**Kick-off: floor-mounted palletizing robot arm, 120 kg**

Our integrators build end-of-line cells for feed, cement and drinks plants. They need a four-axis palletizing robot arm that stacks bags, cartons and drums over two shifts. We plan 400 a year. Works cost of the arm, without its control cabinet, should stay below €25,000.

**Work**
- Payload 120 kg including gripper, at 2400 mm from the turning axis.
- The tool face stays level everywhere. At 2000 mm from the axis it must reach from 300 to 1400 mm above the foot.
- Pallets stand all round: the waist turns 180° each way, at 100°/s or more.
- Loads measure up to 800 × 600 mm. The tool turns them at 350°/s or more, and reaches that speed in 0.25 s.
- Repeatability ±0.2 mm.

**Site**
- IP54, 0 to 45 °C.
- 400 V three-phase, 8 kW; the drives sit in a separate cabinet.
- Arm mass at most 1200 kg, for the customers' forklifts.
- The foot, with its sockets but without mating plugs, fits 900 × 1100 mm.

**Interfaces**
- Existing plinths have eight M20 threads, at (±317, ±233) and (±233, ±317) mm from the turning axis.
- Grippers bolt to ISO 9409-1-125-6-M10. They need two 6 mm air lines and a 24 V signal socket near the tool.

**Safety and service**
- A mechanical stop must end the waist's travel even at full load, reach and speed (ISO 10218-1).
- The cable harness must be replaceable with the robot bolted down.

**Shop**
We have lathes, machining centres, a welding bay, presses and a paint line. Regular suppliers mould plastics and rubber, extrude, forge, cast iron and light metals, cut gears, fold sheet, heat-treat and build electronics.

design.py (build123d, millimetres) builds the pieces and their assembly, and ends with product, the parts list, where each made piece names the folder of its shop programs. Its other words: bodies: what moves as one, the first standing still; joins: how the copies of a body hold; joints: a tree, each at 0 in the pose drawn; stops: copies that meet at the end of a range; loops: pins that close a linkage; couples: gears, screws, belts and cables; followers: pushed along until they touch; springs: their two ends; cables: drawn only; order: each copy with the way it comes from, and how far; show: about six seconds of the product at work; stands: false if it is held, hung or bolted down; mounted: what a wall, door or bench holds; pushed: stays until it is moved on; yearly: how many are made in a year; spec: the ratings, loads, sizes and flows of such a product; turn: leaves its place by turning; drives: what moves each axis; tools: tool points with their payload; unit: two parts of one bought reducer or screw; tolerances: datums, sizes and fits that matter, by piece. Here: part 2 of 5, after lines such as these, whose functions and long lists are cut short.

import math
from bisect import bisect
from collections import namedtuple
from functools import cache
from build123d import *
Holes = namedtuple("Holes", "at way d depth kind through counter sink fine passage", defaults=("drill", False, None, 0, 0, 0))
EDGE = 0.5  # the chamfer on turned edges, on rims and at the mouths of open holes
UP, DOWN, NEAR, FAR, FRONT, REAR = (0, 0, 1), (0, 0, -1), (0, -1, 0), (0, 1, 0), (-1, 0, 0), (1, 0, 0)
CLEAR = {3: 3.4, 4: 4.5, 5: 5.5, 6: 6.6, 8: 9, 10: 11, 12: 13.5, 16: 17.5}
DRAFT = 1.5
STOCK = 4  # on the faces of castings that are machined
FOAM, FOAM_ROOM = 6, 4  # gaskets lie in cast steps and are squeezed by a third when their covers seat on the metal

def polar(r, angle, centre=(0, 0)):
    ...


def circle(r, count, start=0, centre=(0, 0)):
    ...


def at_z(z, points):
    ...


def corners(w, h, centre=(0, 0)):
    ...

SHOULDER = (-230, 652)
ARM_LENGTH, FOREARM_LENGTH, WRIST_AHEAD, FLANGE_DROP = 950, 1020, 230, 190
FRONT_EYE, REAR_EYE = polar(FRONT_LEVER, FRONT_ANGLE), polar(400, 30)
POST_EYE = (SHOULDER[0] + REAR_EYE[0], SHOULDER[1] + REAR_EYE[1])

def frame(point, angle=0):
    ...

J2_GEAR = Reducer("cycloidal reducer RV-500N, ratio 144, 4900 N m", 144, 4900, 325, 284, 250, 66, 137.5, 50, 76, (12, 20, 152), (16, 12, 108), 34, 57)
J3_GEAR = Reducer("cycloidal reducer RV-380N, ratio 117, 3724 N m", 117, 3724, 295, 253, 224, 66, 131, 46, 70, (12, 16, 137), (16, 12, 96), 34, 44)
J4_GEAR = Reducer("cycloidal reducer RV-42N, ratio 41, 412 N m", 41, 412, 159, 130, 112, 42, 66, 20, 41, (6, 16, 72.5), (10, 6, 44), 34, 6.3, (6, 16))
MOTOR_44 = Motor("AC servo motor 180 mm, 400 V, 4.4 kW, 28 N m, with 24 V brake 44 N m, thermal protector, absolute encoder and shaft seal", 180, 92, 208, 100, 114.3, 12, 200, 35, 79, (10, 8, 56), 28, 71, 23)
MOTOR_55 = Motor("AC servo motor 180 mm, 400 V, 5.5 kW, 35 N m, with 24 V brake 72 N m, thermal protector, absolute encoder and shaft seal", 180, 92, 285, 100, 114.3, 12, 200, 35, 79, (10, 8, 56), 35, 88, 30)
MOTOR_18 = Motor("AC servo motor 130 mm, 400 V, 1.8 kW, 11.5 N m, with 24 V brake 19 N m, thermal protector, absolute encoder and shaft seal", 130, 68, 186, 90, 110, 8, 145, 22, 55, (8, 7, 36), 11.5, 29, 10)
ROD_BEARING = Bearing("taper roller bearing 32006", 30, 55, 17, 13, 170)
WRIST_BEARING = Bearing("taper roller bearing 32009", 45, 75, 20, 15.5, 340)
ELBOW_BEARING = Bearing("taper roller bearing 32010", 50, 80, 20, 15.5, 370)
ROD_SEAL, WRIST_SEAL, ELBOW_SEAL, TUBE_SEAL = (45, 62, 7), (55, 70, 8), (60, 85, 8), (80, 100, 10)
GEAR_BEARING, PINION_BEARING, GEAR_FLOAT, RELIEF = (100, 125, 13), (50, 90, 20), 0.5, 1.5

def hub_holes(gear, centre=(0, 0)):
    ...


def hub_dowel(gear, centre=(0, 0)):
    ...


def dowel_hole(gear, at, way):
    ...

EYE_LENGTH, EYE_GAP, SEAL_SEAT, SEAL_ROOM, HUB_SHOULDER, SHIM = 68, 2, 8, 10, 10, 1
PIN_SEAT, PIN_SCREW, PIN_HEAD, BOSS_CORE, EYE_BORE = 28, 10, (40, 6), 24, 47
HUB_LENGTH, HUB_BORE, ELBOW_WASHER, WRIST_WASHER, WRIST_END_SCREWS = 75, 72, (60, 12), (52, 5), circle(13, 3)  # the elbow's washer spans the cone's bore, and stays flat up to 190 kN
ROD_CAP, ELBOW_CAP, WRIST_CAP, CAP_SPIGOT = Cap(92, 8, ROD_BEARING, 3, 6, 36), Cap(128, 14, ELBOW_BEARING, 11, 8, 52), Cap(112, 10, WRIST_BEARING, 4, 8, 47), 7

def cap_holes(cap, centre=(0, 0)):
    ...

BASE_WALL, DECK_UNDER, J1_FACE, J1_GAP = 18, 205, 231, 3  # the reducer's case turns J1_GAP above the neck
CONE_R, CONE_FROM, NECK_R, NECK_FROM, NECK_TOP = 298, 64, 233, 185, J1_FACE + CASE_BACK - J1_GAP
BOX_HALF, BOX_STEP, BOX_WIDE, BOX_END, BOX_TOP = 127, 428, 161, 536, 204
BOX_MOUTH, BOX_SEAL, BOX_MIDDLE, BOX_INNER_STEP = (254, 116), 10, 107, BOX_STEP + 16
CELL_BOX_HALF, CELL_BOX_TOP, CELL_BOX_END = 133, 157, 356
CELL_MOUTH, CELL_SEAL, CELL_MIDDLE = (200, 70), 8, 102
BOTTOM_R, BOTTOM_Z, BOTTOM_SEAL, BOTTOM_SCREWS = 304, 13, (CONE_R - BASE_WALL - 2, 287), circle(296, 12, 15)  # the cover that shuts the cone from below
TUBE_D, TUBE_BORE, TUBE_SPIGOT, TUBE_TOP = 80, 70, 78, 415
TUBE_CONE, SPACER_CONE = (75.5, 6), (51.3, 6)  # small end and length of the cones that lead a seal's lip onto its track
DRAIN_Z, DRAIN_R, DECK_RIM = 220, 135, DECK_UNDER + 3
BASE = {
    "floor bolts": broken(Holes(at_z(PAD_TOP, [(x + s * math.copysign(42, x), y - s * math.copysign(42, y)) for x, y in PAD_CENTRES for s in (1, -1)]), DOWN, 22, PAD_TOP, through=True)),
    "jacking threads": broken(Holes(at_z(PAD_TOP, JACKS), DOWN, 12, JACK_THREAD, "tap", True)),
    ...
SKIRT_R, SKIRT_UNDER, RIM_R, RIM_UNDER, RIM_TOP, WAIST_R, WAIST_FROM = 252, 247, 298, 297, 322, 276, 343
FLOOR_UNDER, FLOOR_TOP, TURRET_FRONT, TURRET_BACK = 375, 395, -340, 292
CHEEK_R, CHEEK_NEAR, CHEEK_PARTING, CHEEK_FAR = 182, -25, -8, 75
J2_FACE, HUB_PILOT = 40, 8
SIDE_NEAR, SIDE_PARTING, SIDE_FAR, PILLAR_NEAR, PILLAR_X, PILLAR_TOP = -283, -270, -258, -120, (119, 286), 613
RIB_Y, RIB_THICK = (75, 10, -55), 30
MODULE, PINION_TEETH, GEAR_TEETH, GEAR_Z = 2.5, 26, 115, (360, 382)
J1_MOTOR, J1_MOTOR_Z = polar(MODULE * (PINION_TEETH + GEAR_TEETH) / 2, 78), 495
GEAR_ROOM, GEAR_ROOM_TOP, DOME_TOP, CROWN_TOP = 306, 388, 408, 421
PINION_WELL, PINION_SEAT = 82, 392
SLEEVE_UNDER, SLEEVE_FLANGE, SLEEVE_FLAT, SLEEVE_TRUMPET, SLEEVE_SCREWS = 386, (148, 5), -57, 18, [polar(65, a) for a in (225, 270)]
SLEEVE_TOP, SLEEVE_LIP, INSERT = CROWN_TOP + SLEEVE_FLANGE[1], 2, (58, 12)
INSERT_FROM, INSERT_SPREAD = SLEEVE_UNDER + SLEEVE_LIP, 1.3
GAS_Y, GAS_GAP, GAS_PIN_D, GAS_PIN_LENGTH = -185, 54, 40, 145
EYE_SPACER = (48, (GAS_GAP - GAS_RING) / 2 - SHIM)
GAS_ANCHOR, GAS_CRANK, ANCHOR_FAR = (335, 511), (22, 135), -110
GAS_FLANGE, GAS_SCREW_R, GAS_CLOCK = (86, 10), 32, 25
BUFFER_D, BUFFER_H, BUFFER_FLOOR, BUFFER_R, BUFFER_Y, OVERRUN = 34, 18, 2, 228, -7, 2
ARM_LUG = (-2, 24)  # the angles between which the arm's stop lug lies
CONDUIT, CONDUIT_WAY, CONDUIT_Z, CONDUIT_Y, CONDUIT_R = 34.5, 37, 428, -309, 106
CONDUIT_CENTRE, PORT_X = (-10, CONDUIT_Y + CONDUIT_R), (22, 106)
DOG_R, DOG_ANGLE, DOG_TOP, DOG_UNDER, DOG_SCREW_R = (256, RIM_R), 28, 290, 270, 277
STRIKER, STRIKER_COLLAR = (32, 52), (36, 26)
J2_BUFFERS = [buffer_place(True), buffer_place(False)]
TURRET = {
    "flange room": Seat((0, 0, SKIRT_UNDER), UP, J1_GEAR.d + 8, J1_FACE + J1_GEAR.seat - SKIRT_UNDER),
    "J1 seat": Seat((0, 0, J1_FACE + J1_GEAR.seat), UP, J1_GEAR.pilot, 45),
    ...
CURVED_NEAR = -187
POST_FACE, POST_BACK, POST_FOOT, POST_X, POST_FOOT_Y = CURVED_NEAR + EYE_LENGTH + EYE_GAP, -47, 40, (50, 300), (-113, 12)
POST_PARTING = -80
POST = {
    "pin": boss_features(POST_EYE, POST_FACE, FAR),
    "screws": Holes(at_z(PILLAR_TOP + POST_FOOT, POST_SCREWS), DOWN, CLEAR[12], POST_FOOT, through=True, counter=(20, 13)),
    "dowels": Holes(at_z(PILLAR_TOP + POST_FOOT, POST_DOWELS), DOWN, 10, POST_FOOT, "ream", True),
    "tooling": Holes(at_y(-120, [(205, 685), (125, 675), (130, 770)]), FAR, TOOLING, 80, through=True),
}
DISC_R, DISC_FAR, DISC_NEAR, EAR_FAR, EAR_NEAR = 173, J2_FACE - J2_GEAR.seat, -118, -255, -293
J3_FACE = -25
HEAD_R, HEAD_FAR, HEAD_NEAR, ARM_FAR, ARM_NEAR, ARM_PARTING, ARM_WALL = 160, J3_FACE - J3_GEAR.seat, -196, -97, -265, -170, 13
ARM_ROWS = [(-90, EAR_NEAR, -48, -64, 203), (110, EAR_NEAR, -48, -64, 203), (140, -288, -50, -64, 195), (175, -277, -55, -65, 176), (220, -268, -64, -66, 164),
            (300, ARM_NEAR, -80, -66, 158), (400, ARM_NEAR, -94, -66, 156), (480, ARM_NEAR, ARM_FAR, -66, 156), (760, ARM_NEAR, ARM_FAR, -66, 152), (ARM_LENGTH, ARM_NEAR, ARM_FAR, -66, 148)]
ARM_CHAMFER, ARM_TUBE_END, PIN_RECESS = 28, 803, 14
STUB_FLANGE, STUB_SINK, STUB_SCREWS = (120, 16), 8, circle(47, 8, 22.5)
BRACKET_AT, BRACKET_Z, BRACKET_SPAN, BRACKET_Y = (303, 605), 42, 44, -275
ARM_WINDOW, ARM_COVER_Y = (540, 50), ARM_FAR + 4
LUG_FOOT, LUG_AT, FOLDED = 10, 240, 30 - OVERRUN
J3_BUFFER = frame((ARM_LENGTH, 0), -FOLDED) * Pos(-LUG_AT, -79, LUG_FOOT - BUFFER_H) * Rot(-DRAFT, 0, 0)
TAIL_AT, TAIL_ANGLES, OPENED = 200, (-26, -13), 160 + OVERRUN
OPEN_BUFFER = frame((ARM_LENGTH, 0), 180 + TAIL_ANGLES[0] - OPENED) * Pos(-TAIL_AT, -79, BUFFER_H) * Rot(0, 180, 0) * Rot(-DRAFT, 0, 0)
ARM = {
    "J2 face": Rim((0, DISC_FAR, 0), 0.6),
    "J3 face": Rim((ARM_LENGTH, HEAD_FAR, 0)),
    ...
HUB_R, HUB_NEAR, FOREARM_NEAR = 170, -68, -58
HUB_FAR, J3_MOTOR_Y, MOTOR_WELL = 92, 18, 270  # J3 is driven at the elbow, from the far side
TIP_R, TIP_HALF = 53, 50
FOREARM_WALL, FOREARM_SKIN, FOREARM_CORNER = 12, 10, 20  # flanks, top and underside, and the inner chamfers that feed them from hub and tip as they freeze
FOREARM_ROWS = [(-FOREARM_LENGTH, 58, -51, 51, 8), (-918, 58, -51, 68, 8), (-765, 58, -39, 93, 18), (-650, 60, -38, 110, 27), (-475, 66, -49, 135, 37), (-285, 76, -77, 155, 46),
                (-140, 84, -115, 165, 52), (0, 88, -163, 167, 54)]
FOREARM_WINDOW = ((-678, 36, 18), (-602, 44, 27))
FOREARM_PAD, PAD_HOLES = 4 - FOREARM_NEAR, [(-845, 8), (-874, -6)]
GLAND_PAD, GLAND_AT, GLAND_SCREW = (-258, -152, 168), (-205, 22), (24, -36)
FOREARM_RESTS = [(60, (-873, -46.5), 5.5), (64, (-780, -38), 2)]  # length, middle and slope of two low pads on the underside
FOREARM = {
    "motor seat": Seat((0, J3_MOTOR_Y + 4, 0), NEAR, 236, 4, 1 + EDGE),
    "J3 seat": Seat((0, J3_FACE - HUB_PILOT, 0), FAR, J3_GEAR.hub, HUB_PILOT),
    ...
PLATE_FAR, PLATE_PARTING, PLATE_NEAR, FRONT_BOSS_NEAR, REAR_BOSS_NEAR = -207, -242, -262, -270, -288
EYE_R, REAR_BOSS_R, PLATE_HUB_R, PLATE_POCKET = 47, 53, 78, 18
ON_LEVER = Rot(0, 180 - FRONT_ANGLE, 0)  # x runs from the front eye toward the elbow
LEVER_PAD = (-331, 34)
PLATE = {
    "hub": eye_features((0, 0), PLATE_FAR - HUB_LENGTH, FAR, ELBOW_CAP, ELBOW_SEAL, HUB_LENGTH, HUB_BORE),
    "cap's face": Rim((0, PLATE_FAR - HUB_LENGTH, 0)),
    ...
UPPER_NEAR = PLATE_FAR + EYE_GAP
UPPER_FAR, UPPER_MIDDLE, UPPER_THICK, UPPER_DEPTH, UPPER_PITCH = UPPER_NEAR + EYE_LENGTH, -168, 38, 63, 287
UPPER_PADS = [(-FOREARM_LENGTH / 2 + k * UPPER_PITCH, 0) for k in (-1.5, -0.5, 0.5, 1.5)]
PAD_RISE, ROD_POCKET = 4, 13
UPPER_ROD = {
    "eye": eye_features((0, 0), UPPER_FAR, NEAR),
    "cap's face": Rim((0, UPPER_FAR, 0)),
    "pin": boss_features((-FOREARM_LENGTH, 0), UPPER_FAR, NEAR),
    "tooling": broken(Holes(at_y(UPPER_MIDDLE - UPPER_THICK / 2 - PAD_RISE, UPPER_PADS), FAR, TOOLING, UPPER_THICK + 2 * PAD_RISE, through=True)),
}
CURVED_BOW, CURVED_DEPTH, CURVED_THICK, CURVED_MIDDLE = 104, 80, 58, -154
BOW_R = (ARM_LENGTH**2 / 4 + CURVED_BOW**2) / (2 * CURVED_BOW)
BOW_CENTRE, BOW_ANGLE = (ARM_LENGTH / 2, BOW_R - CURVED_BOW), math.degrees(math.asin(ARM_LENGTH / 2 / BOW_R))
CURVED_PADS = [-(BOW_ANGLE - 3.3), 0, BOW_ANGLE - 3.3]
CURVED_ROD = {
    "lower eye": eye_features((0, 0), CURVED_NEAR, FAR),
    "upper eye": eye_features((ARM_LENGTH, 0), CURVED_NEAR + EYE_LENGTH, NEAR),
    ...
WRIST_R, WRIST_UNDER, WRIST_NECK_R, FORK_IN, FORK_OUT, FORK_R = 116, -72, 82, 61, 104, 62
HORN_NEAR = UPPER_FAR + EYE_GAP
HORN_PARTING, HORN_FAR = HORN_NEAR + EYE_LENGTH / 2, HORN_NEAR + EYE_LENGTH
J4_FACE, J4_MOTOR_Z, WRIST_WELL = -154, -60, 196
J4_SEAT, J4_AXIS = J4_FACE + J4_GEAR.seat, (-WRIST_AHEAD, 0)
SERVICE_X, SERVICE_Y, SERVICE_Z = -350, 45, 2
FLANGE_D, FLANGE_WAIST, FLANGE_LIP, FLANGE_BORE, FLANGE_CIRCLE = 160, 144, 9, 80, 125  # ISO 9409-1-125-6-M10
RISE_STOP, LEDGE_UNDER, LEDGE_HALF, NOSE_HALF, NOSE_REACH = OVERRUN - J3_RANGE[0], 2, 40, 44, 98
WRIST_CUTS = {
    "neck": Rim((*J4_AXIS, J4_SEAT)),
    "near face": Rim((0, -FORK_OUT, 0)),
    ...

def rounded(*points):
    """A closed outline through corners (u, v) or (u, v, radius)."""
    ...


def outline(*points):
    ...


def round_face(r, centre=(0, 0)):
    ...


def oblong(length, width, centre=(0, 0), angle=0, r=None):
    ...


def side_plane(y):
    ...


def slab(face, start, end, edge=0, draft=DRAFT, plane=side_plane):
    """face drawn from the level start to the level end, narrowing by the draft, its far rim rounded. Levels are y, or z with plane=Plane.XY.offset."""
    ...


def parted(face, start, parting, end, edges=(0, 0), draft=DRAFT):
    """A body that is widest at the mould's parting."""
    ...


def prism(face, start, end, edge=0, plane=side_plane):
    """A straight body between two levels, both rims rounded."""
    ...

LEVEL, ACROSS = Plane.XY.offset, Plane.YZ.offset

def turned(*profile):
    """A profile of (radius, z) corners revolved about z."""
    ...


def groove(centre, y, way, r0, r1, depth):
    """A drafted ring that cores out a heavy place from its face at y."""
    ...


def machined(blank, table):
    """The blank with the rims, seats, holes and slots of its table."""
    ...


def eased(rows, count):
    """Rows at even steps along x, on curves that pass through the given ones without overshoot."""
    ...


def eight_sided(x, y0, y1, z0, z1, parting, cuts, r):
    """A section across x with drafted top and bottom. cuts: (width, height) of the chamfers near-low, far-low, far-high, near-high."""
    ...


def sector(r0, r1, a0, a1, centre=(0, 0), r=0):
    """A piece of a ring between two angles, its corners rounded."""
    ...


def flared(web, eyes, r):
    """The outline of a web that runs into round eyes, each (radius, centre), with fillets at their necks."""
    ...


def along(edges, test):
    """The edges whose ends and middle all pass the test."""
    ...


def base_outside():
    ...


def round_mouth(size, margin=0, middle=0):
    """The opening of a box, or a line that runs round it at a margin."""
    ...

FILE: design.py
@cache
def base_room():
    """The hollow of cone and boxes."""
    with BuildPart() as part:
        mouth, step = BOTTOM_SEAL[0], BOTTOM_SEAL[1] + 1
        add(turned((0, -5), (BOTTOM_R + 2, -5), (BOTTOM_R + 2, BOTTOM_Z), (step, BOTTOM_Z), (step, BOTTOM_Z + FOAM_ROOM), (mouth, BOTTOM_Z + FOAM_ROOM), (mouth, CONE_FROM - 6, 20),
                   (NECK_R - BASE_WALL - 4, NECK_FROM - 4, 20), (NECK_R - BASE_WALL - 4, DECK_RIM, 8), (150, DECK_RIM), (147, DECK_UNDER), (0, DECK_UNDER)))
        add(prism(oblong(2 * (BOX_HALF - 15), 144, (0, BOX_MIDDLE), r=16), 120, BOX_STEP + 30, 0, ACROSS))
        add(prism(oblong(2 * (BOX_WIDE - 15), 166, (0, BOX_MIDDLE - 1), r=16), BOX_INNER_STEP, BOX_END - 22, 8, ACROSS))
        add(prism(round_mouth(BOX_MOUTH, 0, BOX_MIDDLE), BOX_END - 40, BOX_END + 5, 0, ACROSS))
        add(prism(round_mouth(BOX_MOUTH, BOX_SEAL + 1, BOX_MIDDLE), BOX_END - FOAM_ROOM, BOX_END + 5, 0, ACROSS))
        add(prism(oblong(2 * (CELL_BOX_HALF - 18), 106, (0, CELL_MIDDLE - 13), r=12), 130, CELL_BOX_END - 20, 6))
        add(prism(round_mouth(CELL_MOUTH, 0, CELL_MIDDLE), CELL_BOX_END - 40, CELL_BOX_END + 5))
        add(prism(round_mouth(CELL_MOUTH, CELL_SEAL + 1, CELL_MIDDLE), CELL_BOX_END - FOAM_ROOM, CELL_BOX_END + 5))
    return part.part


@cache
def base_casting():
    with BuildPart() as part:
        add(base_outside())
        add(base_room(), mode=Mode.SUBTRACT)
    return part.part


def make_base():
    return machined(base_casting(), BASE)


def stop_lug(place, reach, y0, y1):
    """The seat of a buffer: a block under its foot, running reach toward the axis."""
    x, z = place.position.X, place.position.Z
    u, v = place.z_axis.direction.X, place.z_axis.direction.Z
    s = math.copysign(1, (SHOULDER[0] - x) * -v + (SHOULDER[1] - z) * u)
    points = [(-22, 0, 4), (-19, -32, 8), (reach, -85, 4), (reach, 0, 4)]
    return prism(outline(*[(x - s * v * a + u * b, z + s * u * a + v * b, r) for a, b, r in points]), y0, y1, 3)


def conduit_port():
    return oblong(PORT_X[1] - PORT_X[0], CONDUIT_WAY + 2, (sum(PORT_X) / 2, CONDUIT_Z))


@cache
def turret_casting():
    sx, sz = SHOULDER
    with BuildSketch() as wall:  # cheek, bridge and window
        with Locations(SHOULDER):
            Circle(CHEEK_R + 0.5)
        add(outline((TURRET_FRONT + 4, FLOOR_UNDER + 5), (PILLAR_X[1] - 6, FLOOR_UNDER + 5), (PILLAR_X[1] - 6, PILLAR_TOP - 5), (10, PILLAR_TOP - 5, 90), (-75, 735), (sx - 140, 600), (TURRET_FRONT - 6, 480, 150)))
        add(outline((-60, 300), (222, 300), (222, 570, 48), (-60, 570, 48)), mode=Mode.SUBTRACT)
        fillet([v for v in wall.vertices() if abs(math.dist((v.X, v.Y), SHOULDER) - CHEEK_R - 0.5) < 0.01], 30)
    with BuildPart() as part:
        add(turned((0, SKIRT_UNDER), (SKIRT_R - 1, SKIRT_UNDER), (SKIRT_R, SKIRT_UNDER + 1), (SKIRT_R, RIM_UNDER), (RIM_R, RIM_UNDER, 2), (RIM_R, RIM_TOP, 5), (WAIST_R, WAIST_FROM, 10), (WAIST_R, FLOOR_TOP - 1, 4),
                   (185, FLOOR_TOP - 1), (170, DOME_TOP, 10), (82, DOME_TOP), (76, CROWN_TOP), (0, CROWN_TOP)))
        add(prism(outline((TURRET_FRONT, 90, 8), (TURRET_FRONT, -70, 10), (-112, SIDE_NEAR + 1, 60), (TURRET_BACK - 2, SIDE_NEAR + 1, 12), (TURRET_BACK - 2, 85, 20), (150, 215, 80), (-150, 215, 80)),
                  FLOOR_UNDER, FLOOR_TOP, 4, LEVEL))
        add(parted(wall.sketch.face(), CHEEK_NEAR, CHEEK_PARTING, CHEEK_FAR, (5, 5), 1))
        add(prism(outline((-69, FLOOR_UNDER + 2), (89, FLOOR_UNDER + 2), (89, 500, 10), (60, 530), (CHEEK_NEAR + 4, 530), (CHEEK_NEAR - 3, 452, 60), (-69, 402, 20)), TURRET_FRONT + 1, TURRET_FRONT + 34, 4, ACROSS))
        for y in RIB_Y:
            add(prism(outline((TURRET_FRONT + 1, FLOOR_UNDER + 4), (-292, 308), (-255, 308), (-255, FLOOR_UNDER + 4)), y - RIB_THICK / 2 + 2, y + RIB_THICK / 2 - 2, 3))
        add(prism(outline((CHEEK_NEAR + 8, FLOOR_TOP - 4), (-92, FLOOR_TOP - 4), (CHEEK_NEAR + 8, 470)), -215, -195, 4, ACROSS))  # a gusset that runs out into the cheek, under the sweep of the arm's disc
        # pillar under the post, side plate, and the two ears of the gas spring
        add(prism(outline((PILLAR_X[0], FLOOR_UNDER + 8), (PILLAR_X[1], FLOOR_UNDER + 8), (PILLAR_X[1], 560), (POST_X[1] + 4, 580), (POST_X[1] + 4, PILLAR_TOP), (POST_X[0] - 6, PILLAR_TOP),
                          (POST_X[0] - 6, 572), (PILLAR_X[0], 572, 46)), PILLAR_NEAR, CHEEK_NEAR + 1))
        add(prism(outline(*corners(POST_X[1] - POST_X[0] + 10, 33, (sum(POST_X) / 2 - 1, PILLAR_TOP - 16.5))), CHEEK_NEAR - 4, POST_FOOT_Y[1] + 6))
        add(parted(outline((-128, FLOOR_UNDER + 3), (TURRET_BACK - 30, FLOOR_UNDER + 3), (TURRET_BACK, FLOOR_UNDER + 3, 22), (TURRET_BACK, 618, 14), (185, 618, 160), (20, 541, 400), (-85, 462, 200), (-122, 402)),
                   SIDE_NEAR, SIDE_PARTING, SIDE_FAR, (5, 5), 1))
        ear = outline((250, 402), (316, 402, 12), (326, 438, 40), (414, GAS_ANCHOR[1], 44), (326, 578, 40), (316, 612, 12), (250, 612))
        add(parted(ear, SIDE_NEAR + 3, SIDE_PARTING, SIDE_FAR + 3, (4, 4), 1))
        add(parted(outline((200, 420), (290, 420), (410, GAS_ANCHOR[1], 48), (290, 600), (200, 600)), GAS_Y + 53, PILLAR_NEAR + 2, ANCHOR_FAR, (4, 4), 1))
        add(slab(round_face(42, GAS_ANCHOR), SIDE_FAR, GAS_Y - GAS_GAP / 2, 3, 5))
        add(slab(round_face(38, GAS_ANCHOR), GAS_Y + 55, GAS_Y + GAS_GAP / 2, 3, 5))
        add(prism(oblong(20, 60, (TURRET_BACK - 18, FLOOR_TOP + 20), r=6), SIDE_FAR - 4, PILLAR_NEAR + 4))
        add(slab(oblong(80, 56, (242, -226), r=8), FLOOR_UNDER + 1, FLOOR_UNDER - 9, 2, 10, LEVEL))  # the pad under the floor's rear corner
        # pad of the dog, pedestal of the J1 motor, buffer seats, and the tab on the cheek
        add(prism(sector(SKIRT_R - 2, RIM_R - 0.2, 180 - DOG_ANGLE, 180 + DOG_ANGLE), DOG_TOP, RIM_UNDER + 3, 0, LEVEL))
        add(prism(round_face(72, J1_MOTOR), FLOOR_UNDER + 4, J1_MOTOR_Z - 20, 0, LEVEL))
        add(prism(oblong(MOTOR_44.frame + 4, MOTOR_44.frame + 4, J1_MOTOR, r=12), J1_MOTOR_Z - 36, J1_MOTOR_Z, 2, LEVEL))
        for place in J2_BUFFERS:
            add(stop_lug(place, 62, CHEEK_NEAR, BUFFER_Y + 23))
        add(prism(outline((-364, 760), (-310, 800), (-310, 821), (-364, 821, 2)), 46, 68, 2))
        # rooms for reducers and gears, pockets, and the harness's port
        add(turned((0, SKIRT_UNDER - 1), (GEAR_ROOM / 2, SKIRT_UNDER - 1), (GEAR_ROOM / 2, 340), (218, 340), (230, 324), (250, 324), (256, 330), (256, FLOOR_UNDER - 5), (250, FLOOR_UNDER + 1),
                   (GEAR_ROOM / 2 + 8, FLOOR_UNDER + 1), (GEAR_ROOM / 2 - 2, GEAR_ROOM_TOP), (0, GEAR_ROOM_TOP)), mode=Mode.SUBTRACT)
        add(groove(SHOULDER, J2_FACE - HUB_PILOT, FAR, 134, J2_GEAR.d / 2 + 4, 12), mode=Mode.SUBTRACT)
        add(slab(round_face(19, (-27, 608)), CHEEK_FAR + 1, CHEEK_NEAR + 20, 6, 2), mode=Mode.SUBTRACT)
        add(slab(oblong(144, 164, (-21, 492), r=14), PILLAR_X[1] + 22, 240, 6, 1, ACROSS), mode=Mode.SUBTRACT)
        add(prism(round_face(PINION_WELL / 2, J1_MOTOR), 340, J1_MOTOR_Z + 1, 0, LEVEL), mode=Mode.SUBTRACT)
        add(prism(round_face(J2_GEAR.d / 2 + 5, SHOULDER), CHEEK_NEAR - 12, J2_FACE - HUB_PILOT), mode=Mode.SUBTRACT)
        add(prism(round_face(MOTOR_55.spigot / 2 - STOCK, SHOULDER), CHEEK_NEAR, CHEEK_FAR + 1), mode=Mode.SUBTRACT)
        add(slab(outline((-310, 412, 12), (-80, 412, 12), (-80, 540, 6), (-190, 440, 170), (-310, 490, 8)), CHEEK_FAR + 1, CHEEK_NEAR + 22, 6, 2), mode=Mode.SUBTRACT)
        add(slab(oblong(68, 160, (174, 489), r=18), CHEEK_NEAR + 2, PILLAR_NEAR + 24, 8, 1), mode=Mode.SUBTRACT)
        add(prism(conduit_port(), SIDE_FAR + 1, SIDE_NEAR - 1), mode=Mode.SUBTRACT)
    return part.part


def make_turret():
    return machined(turret_casting(), TURRET)


@cache
def post_casting():
    top, middle = PILLAR_TOP + POST_FOOT, POST_PARTING
    with BuildPart() as part:
        add(parted(outline((88, top - 10), (262, top - 10), (226, 752, 300), (150, 872, 20), (78, 850, 20)), -104, middle, -54, (5, 5)))
        for start, end in ((-106, -90), (-52, -68)):
            add(slab(outline((182, top + 4, 8), (242, top + 4, 8), (178, 790, 7)), start, end, 4, 5), mode=Mode.SUBTRACT)
            add(slab(outline((102, top + 4, 8), (166, top + 4, 8), (158, 790, 8), (100, 790, 8)), start, end, 4, 5), mode=Mode.SUBTRACT)
        add(parted(round_face(EYE_R, POST_EYE), POST_FACE, middle, POST_BACK, (0, 5)))
        add(groove(POST_EYE, POST_FACE, FAR, BOSS_CORE, EYE_R - 8, 26), mode=Mode.SUBTRACT)
        add(parted(oblong(POST_X[1] - POST_X[0], POST_FOOT + STOCK, (sum(POST_X) / 2, top - (POST_FOOT + STOCK) / 2), r=3), POST_FOOT_Y[0], middle, POST_FOOT_Y[1]))
    return part.part


def make_post():
    with BuildPart() as part:
        add(post_casting())
        split(bisect_by=LEVEL(PILLAR_TOP))
    return machined(part.part, POST)


def arm_disc():
    """Round the J2 reducer's seat, and on along a tangent into the arm's front."""
    corner = polar(103.5, 34, polar(DISC_R, 124))
    with BuildSketch() as disc:
        with BuildLine():
            rim = CenterArc((0, 0), DISC_R, 124, 254)
            FilletPolyline(rim @ 0, corner, (108, corner[1]), radius=70)
            Polyline((108, corner[1]), (150, 150), rim @ 1)
        make_face()
    with BuildPart() as part:
        add(slab(disc.sketch.face(), DISC_NEAR, DISC_FAR, 0, 1))
        fillet(part.faces().sort_by(Axis.Y)[0].edges(), 4)
    return part.part


@cache
def arm_outside():
    cuts = ((ARM_CHAMFER, ARM_CHAMFER), (12, 14), (12, 14), (ARM_CHAMFER, ARM_CHAMFER + 2))
    with BuildPart() as foot:  # the ear's outline, with its chamfer
        ear = outline((200, 260), (-36, 196, 66), (-66, 118, 120), (-14, -12, 170), (135, -92), (1000, -150), (1000, 260))
        add(parted(ear, EAR_NEAR + ARM_CHAMFER, ARM_PARTING, -20))
        add(slab(foot.faces().sort_by(Axis.Y)[0].moved(Location(side_plane(EAR_NEAR + ARM_CHAMFER)).inverse()), EAR_NEAR + ARM_CHAMFER, EAR_NEAR - 6, 0, 42))
    with BuildPart() as step:  # the tube steps back for the triangular plate, and its front wall sweeps on into the head
        add(slab(outline((ARM_TUBE_END - 5, 260), (ARM_TUBE_END - 5, 0, 10), (690, -100), (1100, -100), (1100, 260)), ARM_NEAR - 10, HEAD_NEAR + 3, 0, 5))
        add(prism(outline((790, -190), (925, -190), (860, -207, 400), (790, -239)), 134, 170, 0, LEVEL), mode=Mode.SUBTRACT)
    with BuildPart() as part:
        add(Solid.make_loft([eight_sided(*row, ARM_PARTING, cuts, 7) for row in eased(ARM_ROWS, 40)]))
        add(foot.part, mode=Mode.INTERSECT)
        add(prism(outline((-120, -20), (40, -20), (40, DISC_NEAR + 3), (-60, DISC_NEAR + 3), (2, DISC_NEAR - 8, 24), (-52, -270), (-120, -270)), 176, 230, 0, LEVEL), mode=Mode.SUBTRACT)  # an arch from disc to ear
        add(step.part, mode=Mode.SUBTRACT)
        add(parted(round_face(HEAD_R, (ARM_LENGTH, 0)), HEAD_NEAR, ARM_PARTING, HEAD_FAR, (6, 0), 1))
        add(arm_disc())
        add(slab(sector(196, 260, *ARM_LUG, r=6), -80, BUFFER_Y + 12, 4, 1))
        add(slab(sector(210, 246, ARM_LUG[0] + 5, ARM_LUG[1] - 5, r=10), BUFFER_Y + 13, -58, 5, 2), mode=Mode.SUBTRACT)
        for flare, depth, edge, draft in ((0, 48, 5, 2), (4, 2, 0, 45)):  # a pocket beside the disc, its mouth chamfered
            add(slab(oblong(64 + flare, 30 + flare, (93, 166), -28), DISC_FAR + 1, DISC_FAR - depth, edge, draft), mode=Mode.SUBTRACT)
        for place in (J3_BUFFER, OPEN_BUFFER):
            add(place * Solid.make_loft([side_plane(y) * oblong(w, h, (0, -h / 2), r=5).outer_wire() for y, w, h in ((-24, 54, 36), (17, 48, 30))]))
        add(slab(oblong(182, 126, ARM_WINDOW, r=24), ARM_FAR - 4, ARM_COVER_Y, 0, 45))
        for x, _, z in ARM["brackets"].at:
            add(slab(round_face(16, (x, z)), ARM_NEAR + 6, BRACKET_Y, 0, 12))
    return part.part


@cache
def arm_fork():
    """The gap in the foot in which the gas spring swings, less the two bosses of its pin."""
    with BuildPart() as part:
        add(prism(outline((-260, 184), (120, 184, 30), (168, 120, 40), (176, -260), (-260, -260)), DISC_NEAR, EAR_FAR))
        add(slab(round_face(44, GAS_CRANK), DISC_NEAR + 1, GAS_Y + GAS_GAP / 2, 4, 5), mode=Mode.SUBTRACT)
        add(slab(round_face(44, GAS_CRANK), EAR_FAR - 1, GAS_Y - GAS_GAP / 2, 4, 5), mode=Mode.SUBTRACT)
    return part.part


@cache
def arm_rooms():
    """The hollow of the tube, the pocket that keeps its far wall even and its window on that side; the round window in front, and the three-cornered one in the ear."""
    w, cuts, end = ARM_WALL, ((22, 22), (10, 12), (10, 12), (22, 24)), ARM_TUBE_END - 6 - ARM_WALL
    rows = [(150, -252, -120, -52, 150), (230, -252, -104, -54, 145), (330, ARM_NEAR + w, -102, -54, 145), (480, ARM_NEAR + w, ARM_FAR - w, -54, 144), (ARM_TUBE_END, ARM_NEAR + w, ARM_FAR - w, -54, 139)]
    with BuildPart() as tube:  # its upper end follows the step
        add(Solid.make_loft([eight_sided(*row, ARM_PARTING, cuts, 8) for row in eased(rows, 14)]))
        add(prism(outline((100, -100, 20), (669, -100, 20), (end, 6, 20), (end, 200, 20), (100, 200, 20)), DISC_FAR, ARM_NEAR + w - 2, 12), mode=Mode.INTERSECT)
    with BuildPart() as pocket:
        add(slab(outline((176, -30, 16), (320, -30, 16), (320, 128, 16), (150, 128, 16), (182, 50, 150)), -130, -60, 0, 5))
        split(bisect_by=Plane((140, -76, 0), z_dir=(-0.16, -1, 0)))
        fillet(pocket.faces().sort_by(Axis.Y)[-1].edges(), 8)
    neck = prism(outline((660, -51), (806, -51, 8), (788, 64, 150), (868, 134, 6), (660, 134)), ARM_FAR - w - 2, HEAD_NEAR + 18, 5)
    with BuildPart() as window:  # the wall steps out with the cover's pad
        add(prism(oblong(110, 60, ARM_WINDOW), ARM_FAR - 30, ARM_FAR + 10))
        add(slab(oblong(170, 114, ARM_WINDOW, r=18), ARM_FAR - w - 3, ARM_COVER_Y - w, 0, 45))
    front = prism(round_face(37, (76, -174)), 160, 230, 0, LEVEL)
    ear = prism(outline((124, 146, 9), (146, 60, 120), (142, -8, 16), (62, 0, 80), (6, 58, 9), (92, 72, 56)), EAR_NEAR - 5, EAR_FAR + 5)
    return tube.part, pocket.part, neck, window.part, front, ear


@cache
def arm_casting():
    with BuildPart() as part:
        add(arm_outside())
        for room in (arm_fork(), *arm_rooms()):
            add(room, mode=Mode.SUBTRACT)
    return part.part


def make_lower_arm():
    return machined(arm_casting(), ARM)


def forearm_window():
    (x0, z0, r0), (x1, z1, r1) = FOREARM_WINDOW
    return outline((x0 - r0, z0 - r0 - 1, r0 - 4), (x1 + r1, z1 - r1 + 1, r1 - 1), (x1 + r1, z1 + r1 + 5, r1 - 1), (x0 - r0, z0 + r0 - 4, r0 - 4))


@cache
def forearm_outside():
    tip = (-FOREARM_LENGTH, 0)
    with BuildPart() as part:
        add(Solid.make_loft([eight_sided(x, FOREARM_NEAR, y1, z0, z1, 0, ((6 + c * 0.3, c), (7, 8 + c * 0.2), (7, 8), (7, 8)), 6) for x, y1, z0, z1, c in eased(FOREARM_ROWS, 20)]))
        add(slab(outline((-264, LUG_FOOT - 1, 5), (-172, LUG_FOOT - 1, 5), (-170, 29, 5), (-184, 35, 8), (-186, 88, 5), (-204, 84, 8), (-264, 27, 8)), FOREARM_NEAR + 4, -93, 3, 2))
        fillet(part.edges(Select.NEW), 5)
        add(slab(oblong(34, 11, (-259, LUG_FOOT + 5), r=2), FOREARM_NEAR + 4, -92, 1.5))  # the lug's sole runs on ahead of it
        for s in (-1, 1):
            add(slab(oblong(66, 36, (-859.5, 1), 26), s * (FOREARM_PAD - 10), s * FOREARM_PAD, 1.5, 10))
            fillet(part.edges(Select.NEW), 2.5)
        scoop = outline((-1100, -80), (-962, -80), (-952, -14, 60), (-800, 68, 700), (-560, 140), (-560, 200), (-1100, 200))  # the flanks step back for the wrist's fork
        for s in (-1, 1):
            add(slab(scoop, s * 72, s * (TIP_HALF - 1), 0, 12), mode=Mode.SUBTRACT)
        add(parted(round_face(TIP_R, tip), -TIP_HALF, 0, TIP_HALF, (2, 2)))
        nose = outline((0, LEDGE_UNDER - BUFFER_H), (-NOSE_REACH, LEDGE_UNDER - BUFFER_H, 3), (-NOSE_REACH, -27, 5), polar(TIP_R - 2, 250))
        add(frame(tip, RISE_STOP) * parted(nose, -NOSE_HALF, 0, NOSE_HALF, (0, 0), 1))
        add(parted(round_face(HUB_R), HUB_NEAR, 0, HUB_FAR, (6, 8)))
        add(slab(sector(HUB_R - 14, HUB_R + 8, 118, 162, r=9), FOREARM_NEAR + 1, FOREARM_NEAR - 6, 0, 50))
        add(slab(outline((-230, 31, 3), (-198, 30, 3), (-197, 66, 3)), -94, FOREARM_NEAR - 6, 0, 3), mode=Mode.SUBTRACT)
        add([parted(oblong(length, 10, at, slope, 4), -22, 0, 22, (3, 3)) for length, at, slope in FOREARM_RESTS])
        add(slab(oblong(GLAND_PAD[1] - GLAND_PAD[0], 30, (GLAND_AT[0], GLAND_PAD[2] + STOCK - 15), r=12), 0, -50, 10))
        add(parted(sector(HUB_R - 8, TAIL_AT + 20, *TAIL_ANGLES, r=5), -93, 0, 6, (3, 3), 1))
    return part.part


@cache
def forearm_rooms():
    """The hollow of the beam, the motor's well and the ways of the cables; the window in each flank."""
    def section(x, y1, z0, z1, c):
        more = 7 * min(1, max(0, (-520 - x) / 150))  # the flanks thicken toward the wrist, where they step back
        flank, corner = FOREARM_WALL + more, FOREARM_CORNER - more
        cuts = ((corner - 3 + c * 0.25, FOREARM_CORNER - 3 + c * 0.85), *[(corner, corner)] * 3)
        return eight_sided(x, FOREARM_NEAR + flank, y1 - flank, z0 + FOREARM_SKIN, min(z1 - FOREARM_SKIN, 147), 0, cuts, 6)

    beam = Solid.make_loft([section(*row) for row in eased(FOREARM_ROWS, 20) if -830 < row[0] < -80])
    with BuildPart() as hollow:
        add(beam)
        add(prism(outline((-984, -37, 12), (-780, -22), (-780, 62), (-984, 42, 12)), 18 - TIP_HALF, TIP_HALF - 18, 6))
        add(prism(round_face(HUB_R - 4), HUB_NEAR, J3_MOTOR_Y + 14), mode=Mode.SUBTRACT)
    well = slab(round_face(MOTOR_WELL / 2 + 3), HUB_FAR + 2, J3_MOTOR_Y + 3, 0, DRAFT)
    recess = slab(round_face(J3_GEAR.d / 2 + 5), HUB_NEAR - 2, J3_FACE - HUB_PILOT, 0, 3)
    input_hole = prism(round_face(MOTOR_44.spigot / 2 - STOCK), HUB_NEAR, J3_MOTOR_Y + 6)
    relief = groove((0, 0), J3_FACE - HUB_PILOT, FAR, 119, J3_GEAR.d / 2 + 3, 18)
    return hollow.part, prism(forearm_window(), -75, 75), prism(round_face(19, (GLAND_AT[0] - 10, GLAND_AT[1] + 5)), 120, GLAND_PAD[2] + 2, 0, LEVEL), input_hole, well, recess, relief


@cache
def forearm_casting():
    with BuildPart() as part:
        add(forearm_outside())
        for room in forearm_rooms():
            add(room, mode=Mode.SUBTRACT)
    return part.part


def make_forearm():
    with BuildPart() as part:
        add(forearm_casting())
        add(prism(outline(*corners(GLAND_PAD[1] - GLAND_PAD[0] + 4, 60, (GLAND_AT[0], -25))), GLAND_PAD[2], GLAND_PAD[2] + 10, 0, LEVEL), mode=Mode.SUBTRACT)
    return machined(part.part, FOREARM)

@cache
def plate_casting():
    edge = outline((-330, 205), (-190, 122, 500), (-30, -112, 76), (122, 52, 400), (350, 162), (324, 244), (50, 126, 560), (-290, 256))
    pocket = outline((-268, 172, 12), (-176, 118, 400), (-88, 34, 8), (-40, 74, 90), (56, 72, 90), (96, 36, 8), (150, 82, 200), (298, 154, 10), (284, 216, 10), (46, 112, 540), (-246, 208, 12))
    with BuildPart() as part:
        add(parted(edge, PLATE_NEAR, PLATE_PARTING, PLATE_FAR - 1, (4, 4)))
        add(parted(round_face(REAR_BOSS_R + 1, REAR_EYE), REAR_BOSS_NEAR, PLATE_PARTING, CURVED_NEAR - EYE_GAP, (2, 2)))
        fillet(part.edges(Select.NEW), 8)
        add(parted(round_face(EYE_R, FRONT_EYE), FRONT_BOSS_NEAR, PLATE_PARTING, PLATE_FAR, (2, 2)))
        fillet(along(part.edges(Select.NEW), lambda p: p.Y < PLATE_NEAR + 0.1), 5)
        add(slab(pocket, PLATE_NEAR - 1, PLATE_NEAR + PLATE_POCKET, 4, 5), mode=Mode.SUBTRACT)
        add(slab(pocket, PLATE_FAR, PLATE_FAR - PLATE_POCKET, 4, 5), mode=Mode.SUBTRACT)
        window = sector(103, 138, 56, 139, r=16.5)
        for y in (PLATE_NEAR + PLATE_POCKET - 1, PLATE_FAR - PLATE_POCKET + 1):
            add(slab(window, y, PLATE_PARTING, 0, 3), mode=Mode.SUBTRACT)
        add(parted(round_face(PLATE_HUB_R), PLATE_NEAR - 8, PLATE_PARTING, PLATE_FAR, (4, 0)))
        add(slab(round_face(ELBOW_CAP.d / 2 + 2), PLATE_NEAR, PLATE_FAR - HUB_LENGTH))
        add(ON_LEVER * parted(oblong(60, 42, (LEVER_PAD[0], LEVER_PAD[1] - 6), r=13), FRONT_BOSS_NEAR, PLATE_PARTING, PLATE_FAR, (0, 2)))
        add([groove(FRONT_EYE, PLATE_FAR, NEAR, BOSS_CORE, EYE_R - 8, 22), groove(REAR_EYE, CURVED_NEAR - EYE_GAP, NEAR, BOSS_CORE, REAR_BOSS_R - 6, 52)], mode=Mode.SUBTRACT)
    return part.part


def make_triangular_plate():
    return machined(plate_casting(), PLATE)


def rod_pockets(faces, middle, thick):
    return [slab(face, middle + s * (thick / 2 + 1), middle + s * (thick / 2 - ROD_POCKET), 4, 6) for face in faces for s in (1, -1)]


@cache
def upper_rod_casting():
    near, far = UPPER_MIDDLE - UPPER_THICK / 2, UPPER_MIDDLE + UPPER_THICK / 2
    with BuildPart() as part:
        add(parted(oblong(FOREARM_LENGTH, UPPER_DEPTH, (-FOREARM_LENGTH / 2, 0), r=8), near, UPPER_MIDDLE, far, (4, 4)))
        add([parted(round_face(EYE_R), UPPER_NEAR, UPPER_MIDDLE, UPPER_FAR), parted(round_face(EYE_R - 1, (-FOREARM_LENGTH, 0)), UPPER_NEAR - 1, UPPER_MIDDLE, UPPER_FAR, (2, 0))])
        fillet(part.edges(Select.NEW), 10)
        add(rod_pockets([oblong(UPPER_PITCH - 38, UPPER_DEPTH - 20, (x + UPPER_PITCH / 2, 0), r=15) for x, _ in UPPER_PADS[:3]], UPPER_MIDDLE, UPPER_THICK), mode=Mode.SUBTRACT)
        fillet(along(part.edges(), lambda p: min(abs(p.Y - near), abs(p.Y - far)) < 0.01 and abs(p.Z) < UPPER_DEPTH / 2 - 8 and -FOREARM_LENGTH + 70 < p.X < -70), 2.5)
        for k, pad in enumerate(UPPER_PADS):
            face = round_face(16, pad) if k in (1, 2) else oblong(52, 28, pad, 90)
            for y, s in ((near, -1), (far, 1)):
                add(slab(face, y - s, y + s * PAD_RISE, 1.5, 12))
        add(groove((-FOREARM_LENGTH, 0), UPPER_FAR, NEAR, BOSS_CORE, EYE_R - 7, 30), mode=Mode.SUBTRACT)
    return part.part


def make_upper_rod():
    return machined(upper_rod_casting(), UPPER_ROD)


@cache
def curved_rod_casting():
    near, far, half = CURVED_MIDDLE - CURVED_THICK / 2, CURVED_MIDDLE + CURVED_THICK / 2, CURVED_DEPTH / 2
    bow = lambda w, a0, a1, r: sector(BOW_R - w, BOW_R + w, a0 - 90, a1 - 90, BOW_CENTRE, r)
    with BuildPart() as part:
        add(parted(flared(bow(half, -BOW_ANGLE, BOW_ANGLE, 8), [(EYE_R + 1.5, (x, 0)) for x in (0, ARM_LENGTH)], 60), near, CURVED_MIDDLE, far, (4, 4)))
        add(rod_pockets([bow(half - 10, a + 1.1, b - 1.1, 17) for a, b in zip(CURVED_PADS, CURVED_PADS[1:])], CURVED_MIDDLE, CURVED_THICK), mode=Mode.SUBTRACT)
        for a in CURVED_PADS:
            pad = polar(BOW_R, a - 90, BOW_CENTRE)
            face = oblong(60, 28, pad, a + 90) if a else round_face(19, pad)
            for y, s in ((near, -1), (far, 1)):
                add(slab(face, y - s, y + s * PAD_RISE, 1.5, 12))
        for x, seal_side in ((0, (0, 2)), (ARM_LENGTH, (2, 0))):
            add(parted(round_face(EYE_R + 2, (x, 0)), CURVED_NEAR, CURVED_MIDDLE, CURVED_NEAR + EYE_LENGTH, seal_side))
    return part.part


def make_curved_rod():
    return machined(curved_rod_casting(), CURVED_ROD)


@cache
def wrist_casting():
    ax, hx, hz = -WRIST_AHEAD, *FRONT_EYE
    with BuildPart() as part:
        with BuildSketch(LEVEL(WRIST_UNDER)):
            with Locations(J4_AXIS):
                Circle(WRIST_R)
            Polygon(polar(WRIST_R, 87, J4_AXIS), polar(WRIST_R, -87, J4_AXIS), (20, 9 - FORK_OUT), (20, FORK_OUT - 9), align=None)
        extrude(amount=hz - WRIST_UNDER)
        add(prism(outline((-400, WRIST_UNDER), (-150, WRIST_UNDER, 300), (0, 1 - FORK_R), (0, FORK_R - 8), (-178, 96, 340), (-262, hz), (-400, hz)), -150, 150), mode=Mode.INTERSECT)
        fillet(along(part.edges(), lambda p: p.Z < -50 and p.X < 1 and (abs(p.Y) > 90 or p.X < ax)), 9)
        add(prism(outline((150, 30), (0, 78, 400), (-78, 118, 50), (-70, 260), (150, 260)), -400, -120, 0, ACROSS), mode=Mode.SUBTRACT)
        horn = [(60, -246, -200, -108, -70), (110, -266, -205, -115, -68), (150, -294, -228, -121, -67), (185, -324, -252, -128, HORN_FAR - 2), (hz, hx - 30, hx + 40, HORN_NEAR + 4, HORN_FAR - 3)]
        add(Solid.make_loft([LEVEL(z) * rounded((x0, y0, 9), (x1, y0, 9), (x1, y1, 5), (x0, y1, 5)) for z, x0, x1, y0, y1 in eased(horn, 9)]))
        add(parted(round_face(EYE_R + 0.5, FRONT_EYE), HORN_NEAR, HORN_PARTING, HORN_FAR, draft=1))
        add([slab(round_face(FORK_R + 0.8), s * (FORK_IN - 2), s * FORK_OUT, 0, 1) for s in (-1, 1)])
        add([slab(round_face(FORK_R + 7), s * (FORK_OUT - 11), s * (FORK_OUT - 1), 0, 36) & prism(outline((-30, -56), (-30, 56), (-80, 56), (-80, -56)), -FORK_OUT, FORK_OUT) for s in (-1, 1)])
        add(Pos(*J4_AXIS) * turned((0, J4_SEAT), (WRIST_NECK_R, J4_SEAT), (WRIST_NECK_R + 1, WRIST_UNDER - 0.5, 16), (WRIST_NECK_R + 20, WRIST_UNDER - 0.5), (WRIST_NECK_R + 20, WRIST_UNDER + 4), (0, WRIST_UNDER + 4)))
        add(prism(oblong(52, 44, (SERVICE_Y + 26, SERVICE_Z - 26), r=5), SERVICE_X, ax - 50, 0, ACROSS))
        # the fork's gap, the motor's well and the cables' window
        add(prism(outline((100, -100), (-92, -100), (-112, 20, 30), (-121, 38, 3), (-200, 38), (-200, 260), (100, 260)), -FORK_IN, FORK_IN), mode=Mode.SUBTRACT)
        add(prism(outline((-114, LEDGE_UNDER), (-64, LEDGE_UNDER, 1), (-90, 35, 5), (-124, 35)), -LEDGE_HALF, LEDGE_HALF))
        add(prism(round_face(WRIST_WELL / 2, J4_AXIS), J4_MOTOR_Z - 2, 124, 0, LEVEL), mode=Mode.SUBTRACT)
        add(prism(oblong(MOTOR_18.frame - 2, MOTOR_18.frame - 2, J4_AXIS, r=28), J4_MOTOR_Z - 4, J4_MOTOR_Z, 0, LEVEL))
        for s, high in ((-1, 72), (1, 24)):
            add(prism(outline((-142, -54, 10), (-72, -48, 10), (-72, 24, 10), (-142, high, 10)), s * 56, s * 90, 5), mode=Mode.SUBTRACT)
        add(slab(outline((-272, 138, 8), (-236, 138, 8), (-266, 186, 8), (-294, 176, 8)), -60, -94, 4, 3), mode=Mode.SUBTRACT)
    return part.part


def make_wrist_housing():
    return machined(wrist_casting(), WRIST_CUTS)


# ================================================================ turned and milled pieces
PIN_PLAY, PILOT_PLAY, PRESS = 0.02, 0.04, 0.08


def stepped(bore, *steps, start=0, edge=EDGE):
    """The profile of a shaft: (diameter, length) steps from z = start, outer corners chamfered."""
    points, z = [], start
    for k, (d, length) in enumerate(steps):
        before, after = steps[k - 1][0] if k else 0, steps[k + 1][0] if k + 1 < len(steps) else 0
        points += [(max(d / 2 - edge, before / 2), z), (d / 2, z + edge)] if before < d else [(d / 2, z)]
        z += length
        points += [(d / 2, z - edge), (max(d / 2 - edge, after / 2), z)] if after < d else [(d / 2, z)]
    return list(dict.fromkeys(points)), [(bore / 2, z), (bore / 2, start)]


# Each profile is (outside from its first end to its last, inside back again).
def led_in(profile, cone):
    """A seal's track, with a cone in place of the chamfer at its last end."""
    (*outside, (r, _), (_, end)), inside = profile
    return [*outside, (r, end - cone[1]), (cone[0] / 2, end)], inside


def rod_pin_profile():
    return stepped(CLEAR[PIN_SCREW], (ROD_BEARING.bore - PIN_PLAY, PIN_SEAT - 1 + ROD_END), PIN_HEAD, start=1 - PIN_SEAT)


def stub_profile():
    b = ELBOW_BEARING
    return stepped(0, (STUB_FLANGE[0] - 2 * PILOT_PLAY, STUB_FLANGE[1]), (ELBOW_SEAL[0], 1 + EYE_GAP + SEAL_ROOM), (b.bore - PIN_PLAY, 2 * b.width + HUB_SHOULDER - 1), start=-STUB_FLANGE[1] - 1)


def cap_profile(cap):
    outside, _ = stepped(0, (cap.bearing.d - 0.15, CAP_SPIGOT), (cap.d, cap.thick), start=-CAP_SPIGOT)
    room = cap.bearing.d / 2 - 4
    return outside, [(0, cap.thick), (0, cap.recess), (room, cap.recess), (room, -CAP_SPIGOT)]


def flange_profile():
    top, hub, bore = FLANGE_DROP + J4_FACE, J4_GEAR.hub / 2 + PIN_PLAY, FLANGE_BORE / 2
    outside, _ = stepped(0, (FLANGE_D, FLANGE_LIP), (FLANGE_WAIST, top + 4 - FLANGE_LIP), edge=1)
    return outside, [(hub + EDGE, top + 4), (hub, top + 4 - EDGE), (hub, top), (0, top), (0, 10), (bore, 10), (bore, 1), (bore + 1, 0)]


def centre_gear_profile():
    low, high = GEAR_Z
    outside, _ = stepped(0, (MODULE * (GEAR_TEETH + 2), high - low), (GEAR_BEARING[0] + 6, GEAR_ROOM_TOP - GEAR_FLOAT - high), (GEAR_BEARING[0] + PIN_PLAY, GEAR_BEARING[2]), start=low)
    return outside, [(SUN_BORE / 2, outside[-1][1]), (SUN_BORE / 2, SUN_TOP), (SUN_FLANGE / 2 + PIN_PLAY, SUN_TOP), (SUN_FLANGE / 2 + PIN_PLAY, low + EDGE), (SUN_FLANGE / 2 + PIN_PLAY + EDGE, low)]


def sleeve_profile():
    r, lip = INSERT[0] / 2, INSERT[0] / 2 - SLEEVE_LIP
    outside, _ = stepped(0, (TUBE_BORE - 2, TUBE_TOP + 1 - SLEEVE_UNDER), (TUBE_SEAL[1] - 0.1, CROWN_TOP - TUBE_TOP - 1), SLEEVE_FLANGE, start=SLEEVE_UNDER)
    return outside, [(r, SLEEVE_TOP, SLEEVE_TRUMPET), (r, INSERT_FROM), (lip, INSERT_FROM), (lip, SLEEVE_UNDER)]


def pinion_profile():
    journal, hub, end = PINION_BEARING[0] + PIN_PLAY, PINION_BEARING[0] / 2 - 0.5, PINION_SEAT + PINION_BEARING[2]
    outside, _ = stepped(0, (MODULE * (PINION_TEETH + 2), PINION_Z[1] - PINION_Z[0]), (PINION_SHOULDER, PINION_SEAT - PINION_Z[1]), (journal, PINION_BEARING[2]), start=PINION_Z[0])
    outside = [*outside[:-2], (journal / 2, end), (hub, end + 3), (hub, PINION_Z[2] - EDGE), (hub - EDGE, PINION_Z[2])]
    r = MOTOR_44.shaft / 2 + 0.01
    return outside, [(r + EDGE, PINION_Z[2]), (r, PINION_Z[2] - EDGE), (r, PINION_Z[0])]


SUN_BORE, SUN_FLANGE, SUN_TOP, SUN_SCREWS = 86, 176, 368, circle(75, 6)
# The centre gear's bearing is pressed onto it, as that ring turns under the mesh force; its outer ring floats in the turret
# The pinion runs in a bearing next to its teeth, which leaves the motor's bearing 0.7 of the 2.3 kN; a screw draws it up against the shaft's shoulder, on a washer that a spigot in its bore stiffens
PINION_Z, PINION_SHOULDER, PINION_WASHER, BACKLASH = (GEAR_Z[0] - 1, GEAR_Z[1] + 2, J1_MOTOR_Z - 6), 57, (50, 6), 0.12
SHOULDER_Z = EYE_GAP + SEAL_ROOM
ROD_END, ELBOW_END = (SHOULDER_Z + 2 * b.width + HUB_SHOULDER for b in (ROD_BEARING, ELBOW_BEARING))
# The wrist's shaft slides in against its head; the screws of its washer clamp cones, spacers and the forearm's tip together
WRIST_END = FORK_OUT - CAP_SPIGOT - SHIM
WRIST_SPACER = WRIST_END - WRIST_BEARING.width - TIP_HALF
PROFILES = {
    "rod pin": rod_pin_profile(),
    "rod spacer": stepped(ROD_BEARING.bore + 0.2, (38, HUB_SHOULDER - SHIM), edge=0.3),
    "rod seal ring": stepped(ROD_BEARING.bore + 0.05, (ROD_SEAL[0], SHOULDER_Z)),
    "rod cap": cap_profile(ROD_CAP),
    "elbow stub": stub_profile(),
    "elbow spacer": stepped(ELBOW_BEARING.bore + 0.2, (58, HUB_SHOULDER - SHIM), edge=0.3),
    "elbow washer": stepped(CLEAR[12], ELBOW_WASHER),
    "elbow cap": cap_profile(ELBOW_CAP),
    "wrist shaft": stepped(0, (WRIST_BEARING.bore - PIN_PLAY, 2 * WRIST_END - 1), WRIST_WASHER, start=1 - WRIST_END),
    "wrist washer": stepped(0, WRIST_WASHER),
    "pinion washer": stepped(CLEAR[12], PINION_WASHER, (MOTOR_44.shaft - 0.2, 10)),
    "wrist spacer": led_in(stepped(WRIST_BEARING.bore + 0.1, (WRIST_SEAL[0], WRIST_SPACER)), SPACER_CONE),
    "wrist cap": cap_profile(WRIST_CAP),
    "gas spring pin": stepped(0, GAS_FLANGE, (GAS_PIN_D - PIN_PLAY, GAS_PIN_LENGTH), start=-GAS_FLANGE[1], edge=1),
    "eye spacer": stepped(GAS_PIN_D + 0.1, EYE_SPACER),
    "striker pin": stepped(0, (STRIKER[0] - PILOT_PLAY, STRIKER[1]), STRIKER_COLLAR, start=-STRIKER[1]),
    "cable tube": led_in(stepped(TUBE_BORE, (TUBE_SPIGOT + PRESS, J1_FACE - DECK_UNDER), (TUBE_D, TUBE_TOP - J1_FACE), start=DECK_UNDER), TUBE_CONE),
    "cable sleeve": sleeve_profile(),
    "tool flange": flange_profile(),
    "centre gear": centre_gear_profile(),
    "pinion": pinion_profile(),
}


def cap_table(cap):
    return {"screws": Holes(at_z(cap.thick, cap_holes(cap)), DOWN, CLEAR[cap.thread], cap.thick, through=True)}


STUB_END = PROFILES["elbow stub"][0][-1][1]
FLANGE_TOP = FLANGE_DROP + J4_FACE
MARK_FLAT, MARK_SIZE, MARK_Z, MARK_SCREWS = -70, (32, 11), FLANGE_TOP - 3, (-10, 10)
DRILLED = {
    "rod cap": cap_table(ROD_CAP),
    "elbow cap": cap_table(ELBOW_CAP),
    "wrist cap": cap_table(WRIST_CAP),
    "elbow stub": {"screws": Holes(at_z(-1, STUB_SCREWS), DOWN, CLEAR[8], STUB_FLANGE[1], through=True, counter=(14, 9)), "end": Holes([(0, 0, STUB_END)], DOWN, 12, 28, "tap")},
    "gas spring pin": {
        "screws": Holes(at_z(-GAS_FLANGE[1], circle(GAS_SCREW_R, 4)), UP, CLEAR[6], GAS_FLANGE[1], through=True),
        "jacking threads": Holes(at_z(-GAS_FLANGE[1], circle(GAS_SCREW_R, 2, -45)), UP, 6, GAS_FLANGE[1], "tap", True),
    },
    "tool flange": {
        "screws": Holes(at_z(0, hub_holes(J4_GEAR)), UP, CLEAR[10], FLANGE_TOP, through=True, counter=(17, 19)),
        "tool threads": Holes(at_z(0, circle(FLANGE_CIRCLE / 2, 6, 30)), UP, 10, 15, "tap"),
        "tool dowel": Holes(at_z(0, [(FLANGE_CIRCLE / 2, 0)]), UP, 10, 12, "ream"),
        "grease": Holes([(0, -FLANGE_WAIST / 2, FLANGE_TOP - 7)], FAR, 5, FLANGE_WAIST / 2 - 10),
        "plug": Holes([(0, -FLANGE_WAIST / 2, FLANGE_TOP - 7)], FAR, 6, 10, "tap"),
        "grease mouth": Holes([(0, -16, FLANGE_TOP)], DOWN, 5, 6),
        "reducer dowel": dowel_hole(J4_GEAR, at_z(FLANGE_TOP, hub_dowel(J4_GEAR)), DOWN),
        "zero plate": Holes([(MARK_FLAT, y, MARK_Z) for y in MARK_SCREWS], REAR, 3, 8, "tap"),
    },
    "centre gear": {"screws": Holes(at_z(GEAR_Z[1], SUN_SCREWS), DOWN, CLEAR[8], GEAR_Z[1] - SUN_TOP, through=True, counter=(14, 9))},
    "cable sleeve": {"screws": Holes(at_z(SLEEVE_TOP, SLEEVE_SCREWS), DOWN, CLEAR[6], SLEEVE_FLANGE[1], through=True)},
    "wrist shaft": {"end": Holes(at_z(1 - WRIST_END, WRIST_END_SCREWS), UP, 6, 17, "tap")},
    "wrist washer": {"screws": Holes(at_z(WRIST_WASHER[1], WRIST_END_SCREWS), DOWN, CLEAR[6], WRIST_WASHER[1], through=True)},
}


def turned_piece(name):
    outside, inside = PROFILES[name]
    with BuildPart() as part:
        with BuildSketch(Plane.XZ):
            add(outline(*outside, *inside))
        revolve(axis=Axis.Z)
    return machined(part.part, DRILLED[name]) if name in DRILLED else part.part


def make_rod_pin():
    return turned_piece("rod pin")


def make_rod_spacer():
    return turned_piece("rod spacer")


def make_rod_seal_ring():
    return turned_piece("rod seal ring")


def make_rod_cap():
    return turned_piece("rod cap")


def make_elbow_stub():
    return turned_piece("elbow stub")


def make_elbow_spacer():
    return turned_piece("elbow spacer")


def make_elbow_washer():
    return turned_piece("elbow washer")


def make_elbow_cap():
    return turned_piece("elbow cap")


def make_wrist_shaft():
    return turned_piece("wrist shaft")


def make_wrist_washer():
    return turned_piece("wrist washer")


def make_pinion_washer():
    return turned_piece("pinion washer")


def make_wrist_spacer():
    return turned_piece("wrist spacer")


def make_wrist_cap():
    return turned_piece("wrist cap")


def make_gas_spring_pin():
    return turned_piece("gas spring pin")


def make_eye_spacer():
    return turned_piece("eye spacer")


def make_striker_pin():
    return turned_piece("striker pin")


def make_cable_tube():
    return turned_piece("cable tube")


def make_cable_sleeve():
    with BuildPart() as part:
        add(turned_piece("cable sleeve"))
        split(bisect_by=ACROSS(SLEEVE_FLAT), keep=Keep.TOP)  # the flat clears the turret's cheek
    return part.part


def make_tool_flange():
    with BuildPart() as part:
        add(turned_piece("tool flange"))
        with Locations((MARK_FLAT, 0, MARK_Z - MARK_SIZE[1] / 2 - 0.5)):  # the flat for the zero plate
            Box(10, 60, 20, align=(Align.MAX, Align.CENTER, Align.MIN), mode=Mode.SUBTRACT)
    return part.part


def tooth_gaps(teeth, z0, z1):
    """The gaps of an involute gear of 20 degrees, with a tooth on +x."""
    pitch = MODULE * teeth / 2
    base, root, tip = pitch * math.cos(math.radians(20)), pitch - 1.25 * MODULE, pitch + MODULE + 0.5
    involute = lambda r: math.tan(math.acos(min(1, base / r))) - math.acos(min(1, base / r))
    half = lambda r: math.degrees((math.pi * MODULE / 2 + BACKLASH) / (2 * pitch) - involute(pitch) + involute(r))
    low = max(base, root + 0.4 * MODULE)
    flank = [polar(r, half(r)) for r in (low, (low + tip) / 2, tip)]
    foot = polar(root, half(low) * 0.7)
    with BuildPart() as gap:
        with BuildSketch(LEVEL(z0 - 1)):
            with BuildLine():
                ThreePointArc(*flank)
                Polyline(flank[0], foot, (foot[0], 0))
                Line(flank[2], (flank[2][0], 0))
                mirror(about=Plane.XZ)
            make_face()
        extrude(amount=z1 - z0 + 2)
    return [Rot(0, 0, 360 * (k + 0.5) / teeth) * gap.part for k in range(teeth)]


def make_centre_gear():
    with BuildPart() as part:
        add(turned_piece("centre gear"))
        add(tooth_gaps(GEAR_TEETH, *GEAR_Z), clean=False, mode=Mode.SUBTRACT)
    return part.part


def key_top(motor):
    return motor.shaft / 2 + 3


def make_pinion():
    with BuildPart() as part:
        add(turned_piece("pinion"))
        add(tooth_gaps(PINION_TEETH, *PINION_Z[:2]), clean=False, mode=Mode.SUBTRACT)
        with Locations((0, 0, PINION_Z[0])):  # DIN 6885 keyway
            Box(key_top(MOTOR_44) + 0.3, MOTOR_44.key[0] + 0.02, PINION_Z[2] - PINION_Z[0], align=(Align.MIN, Align.CENTER, Align.MIN), mode=Mode.SUBTRACT)
    return part.part


DOG_NOSE = (350, 20)
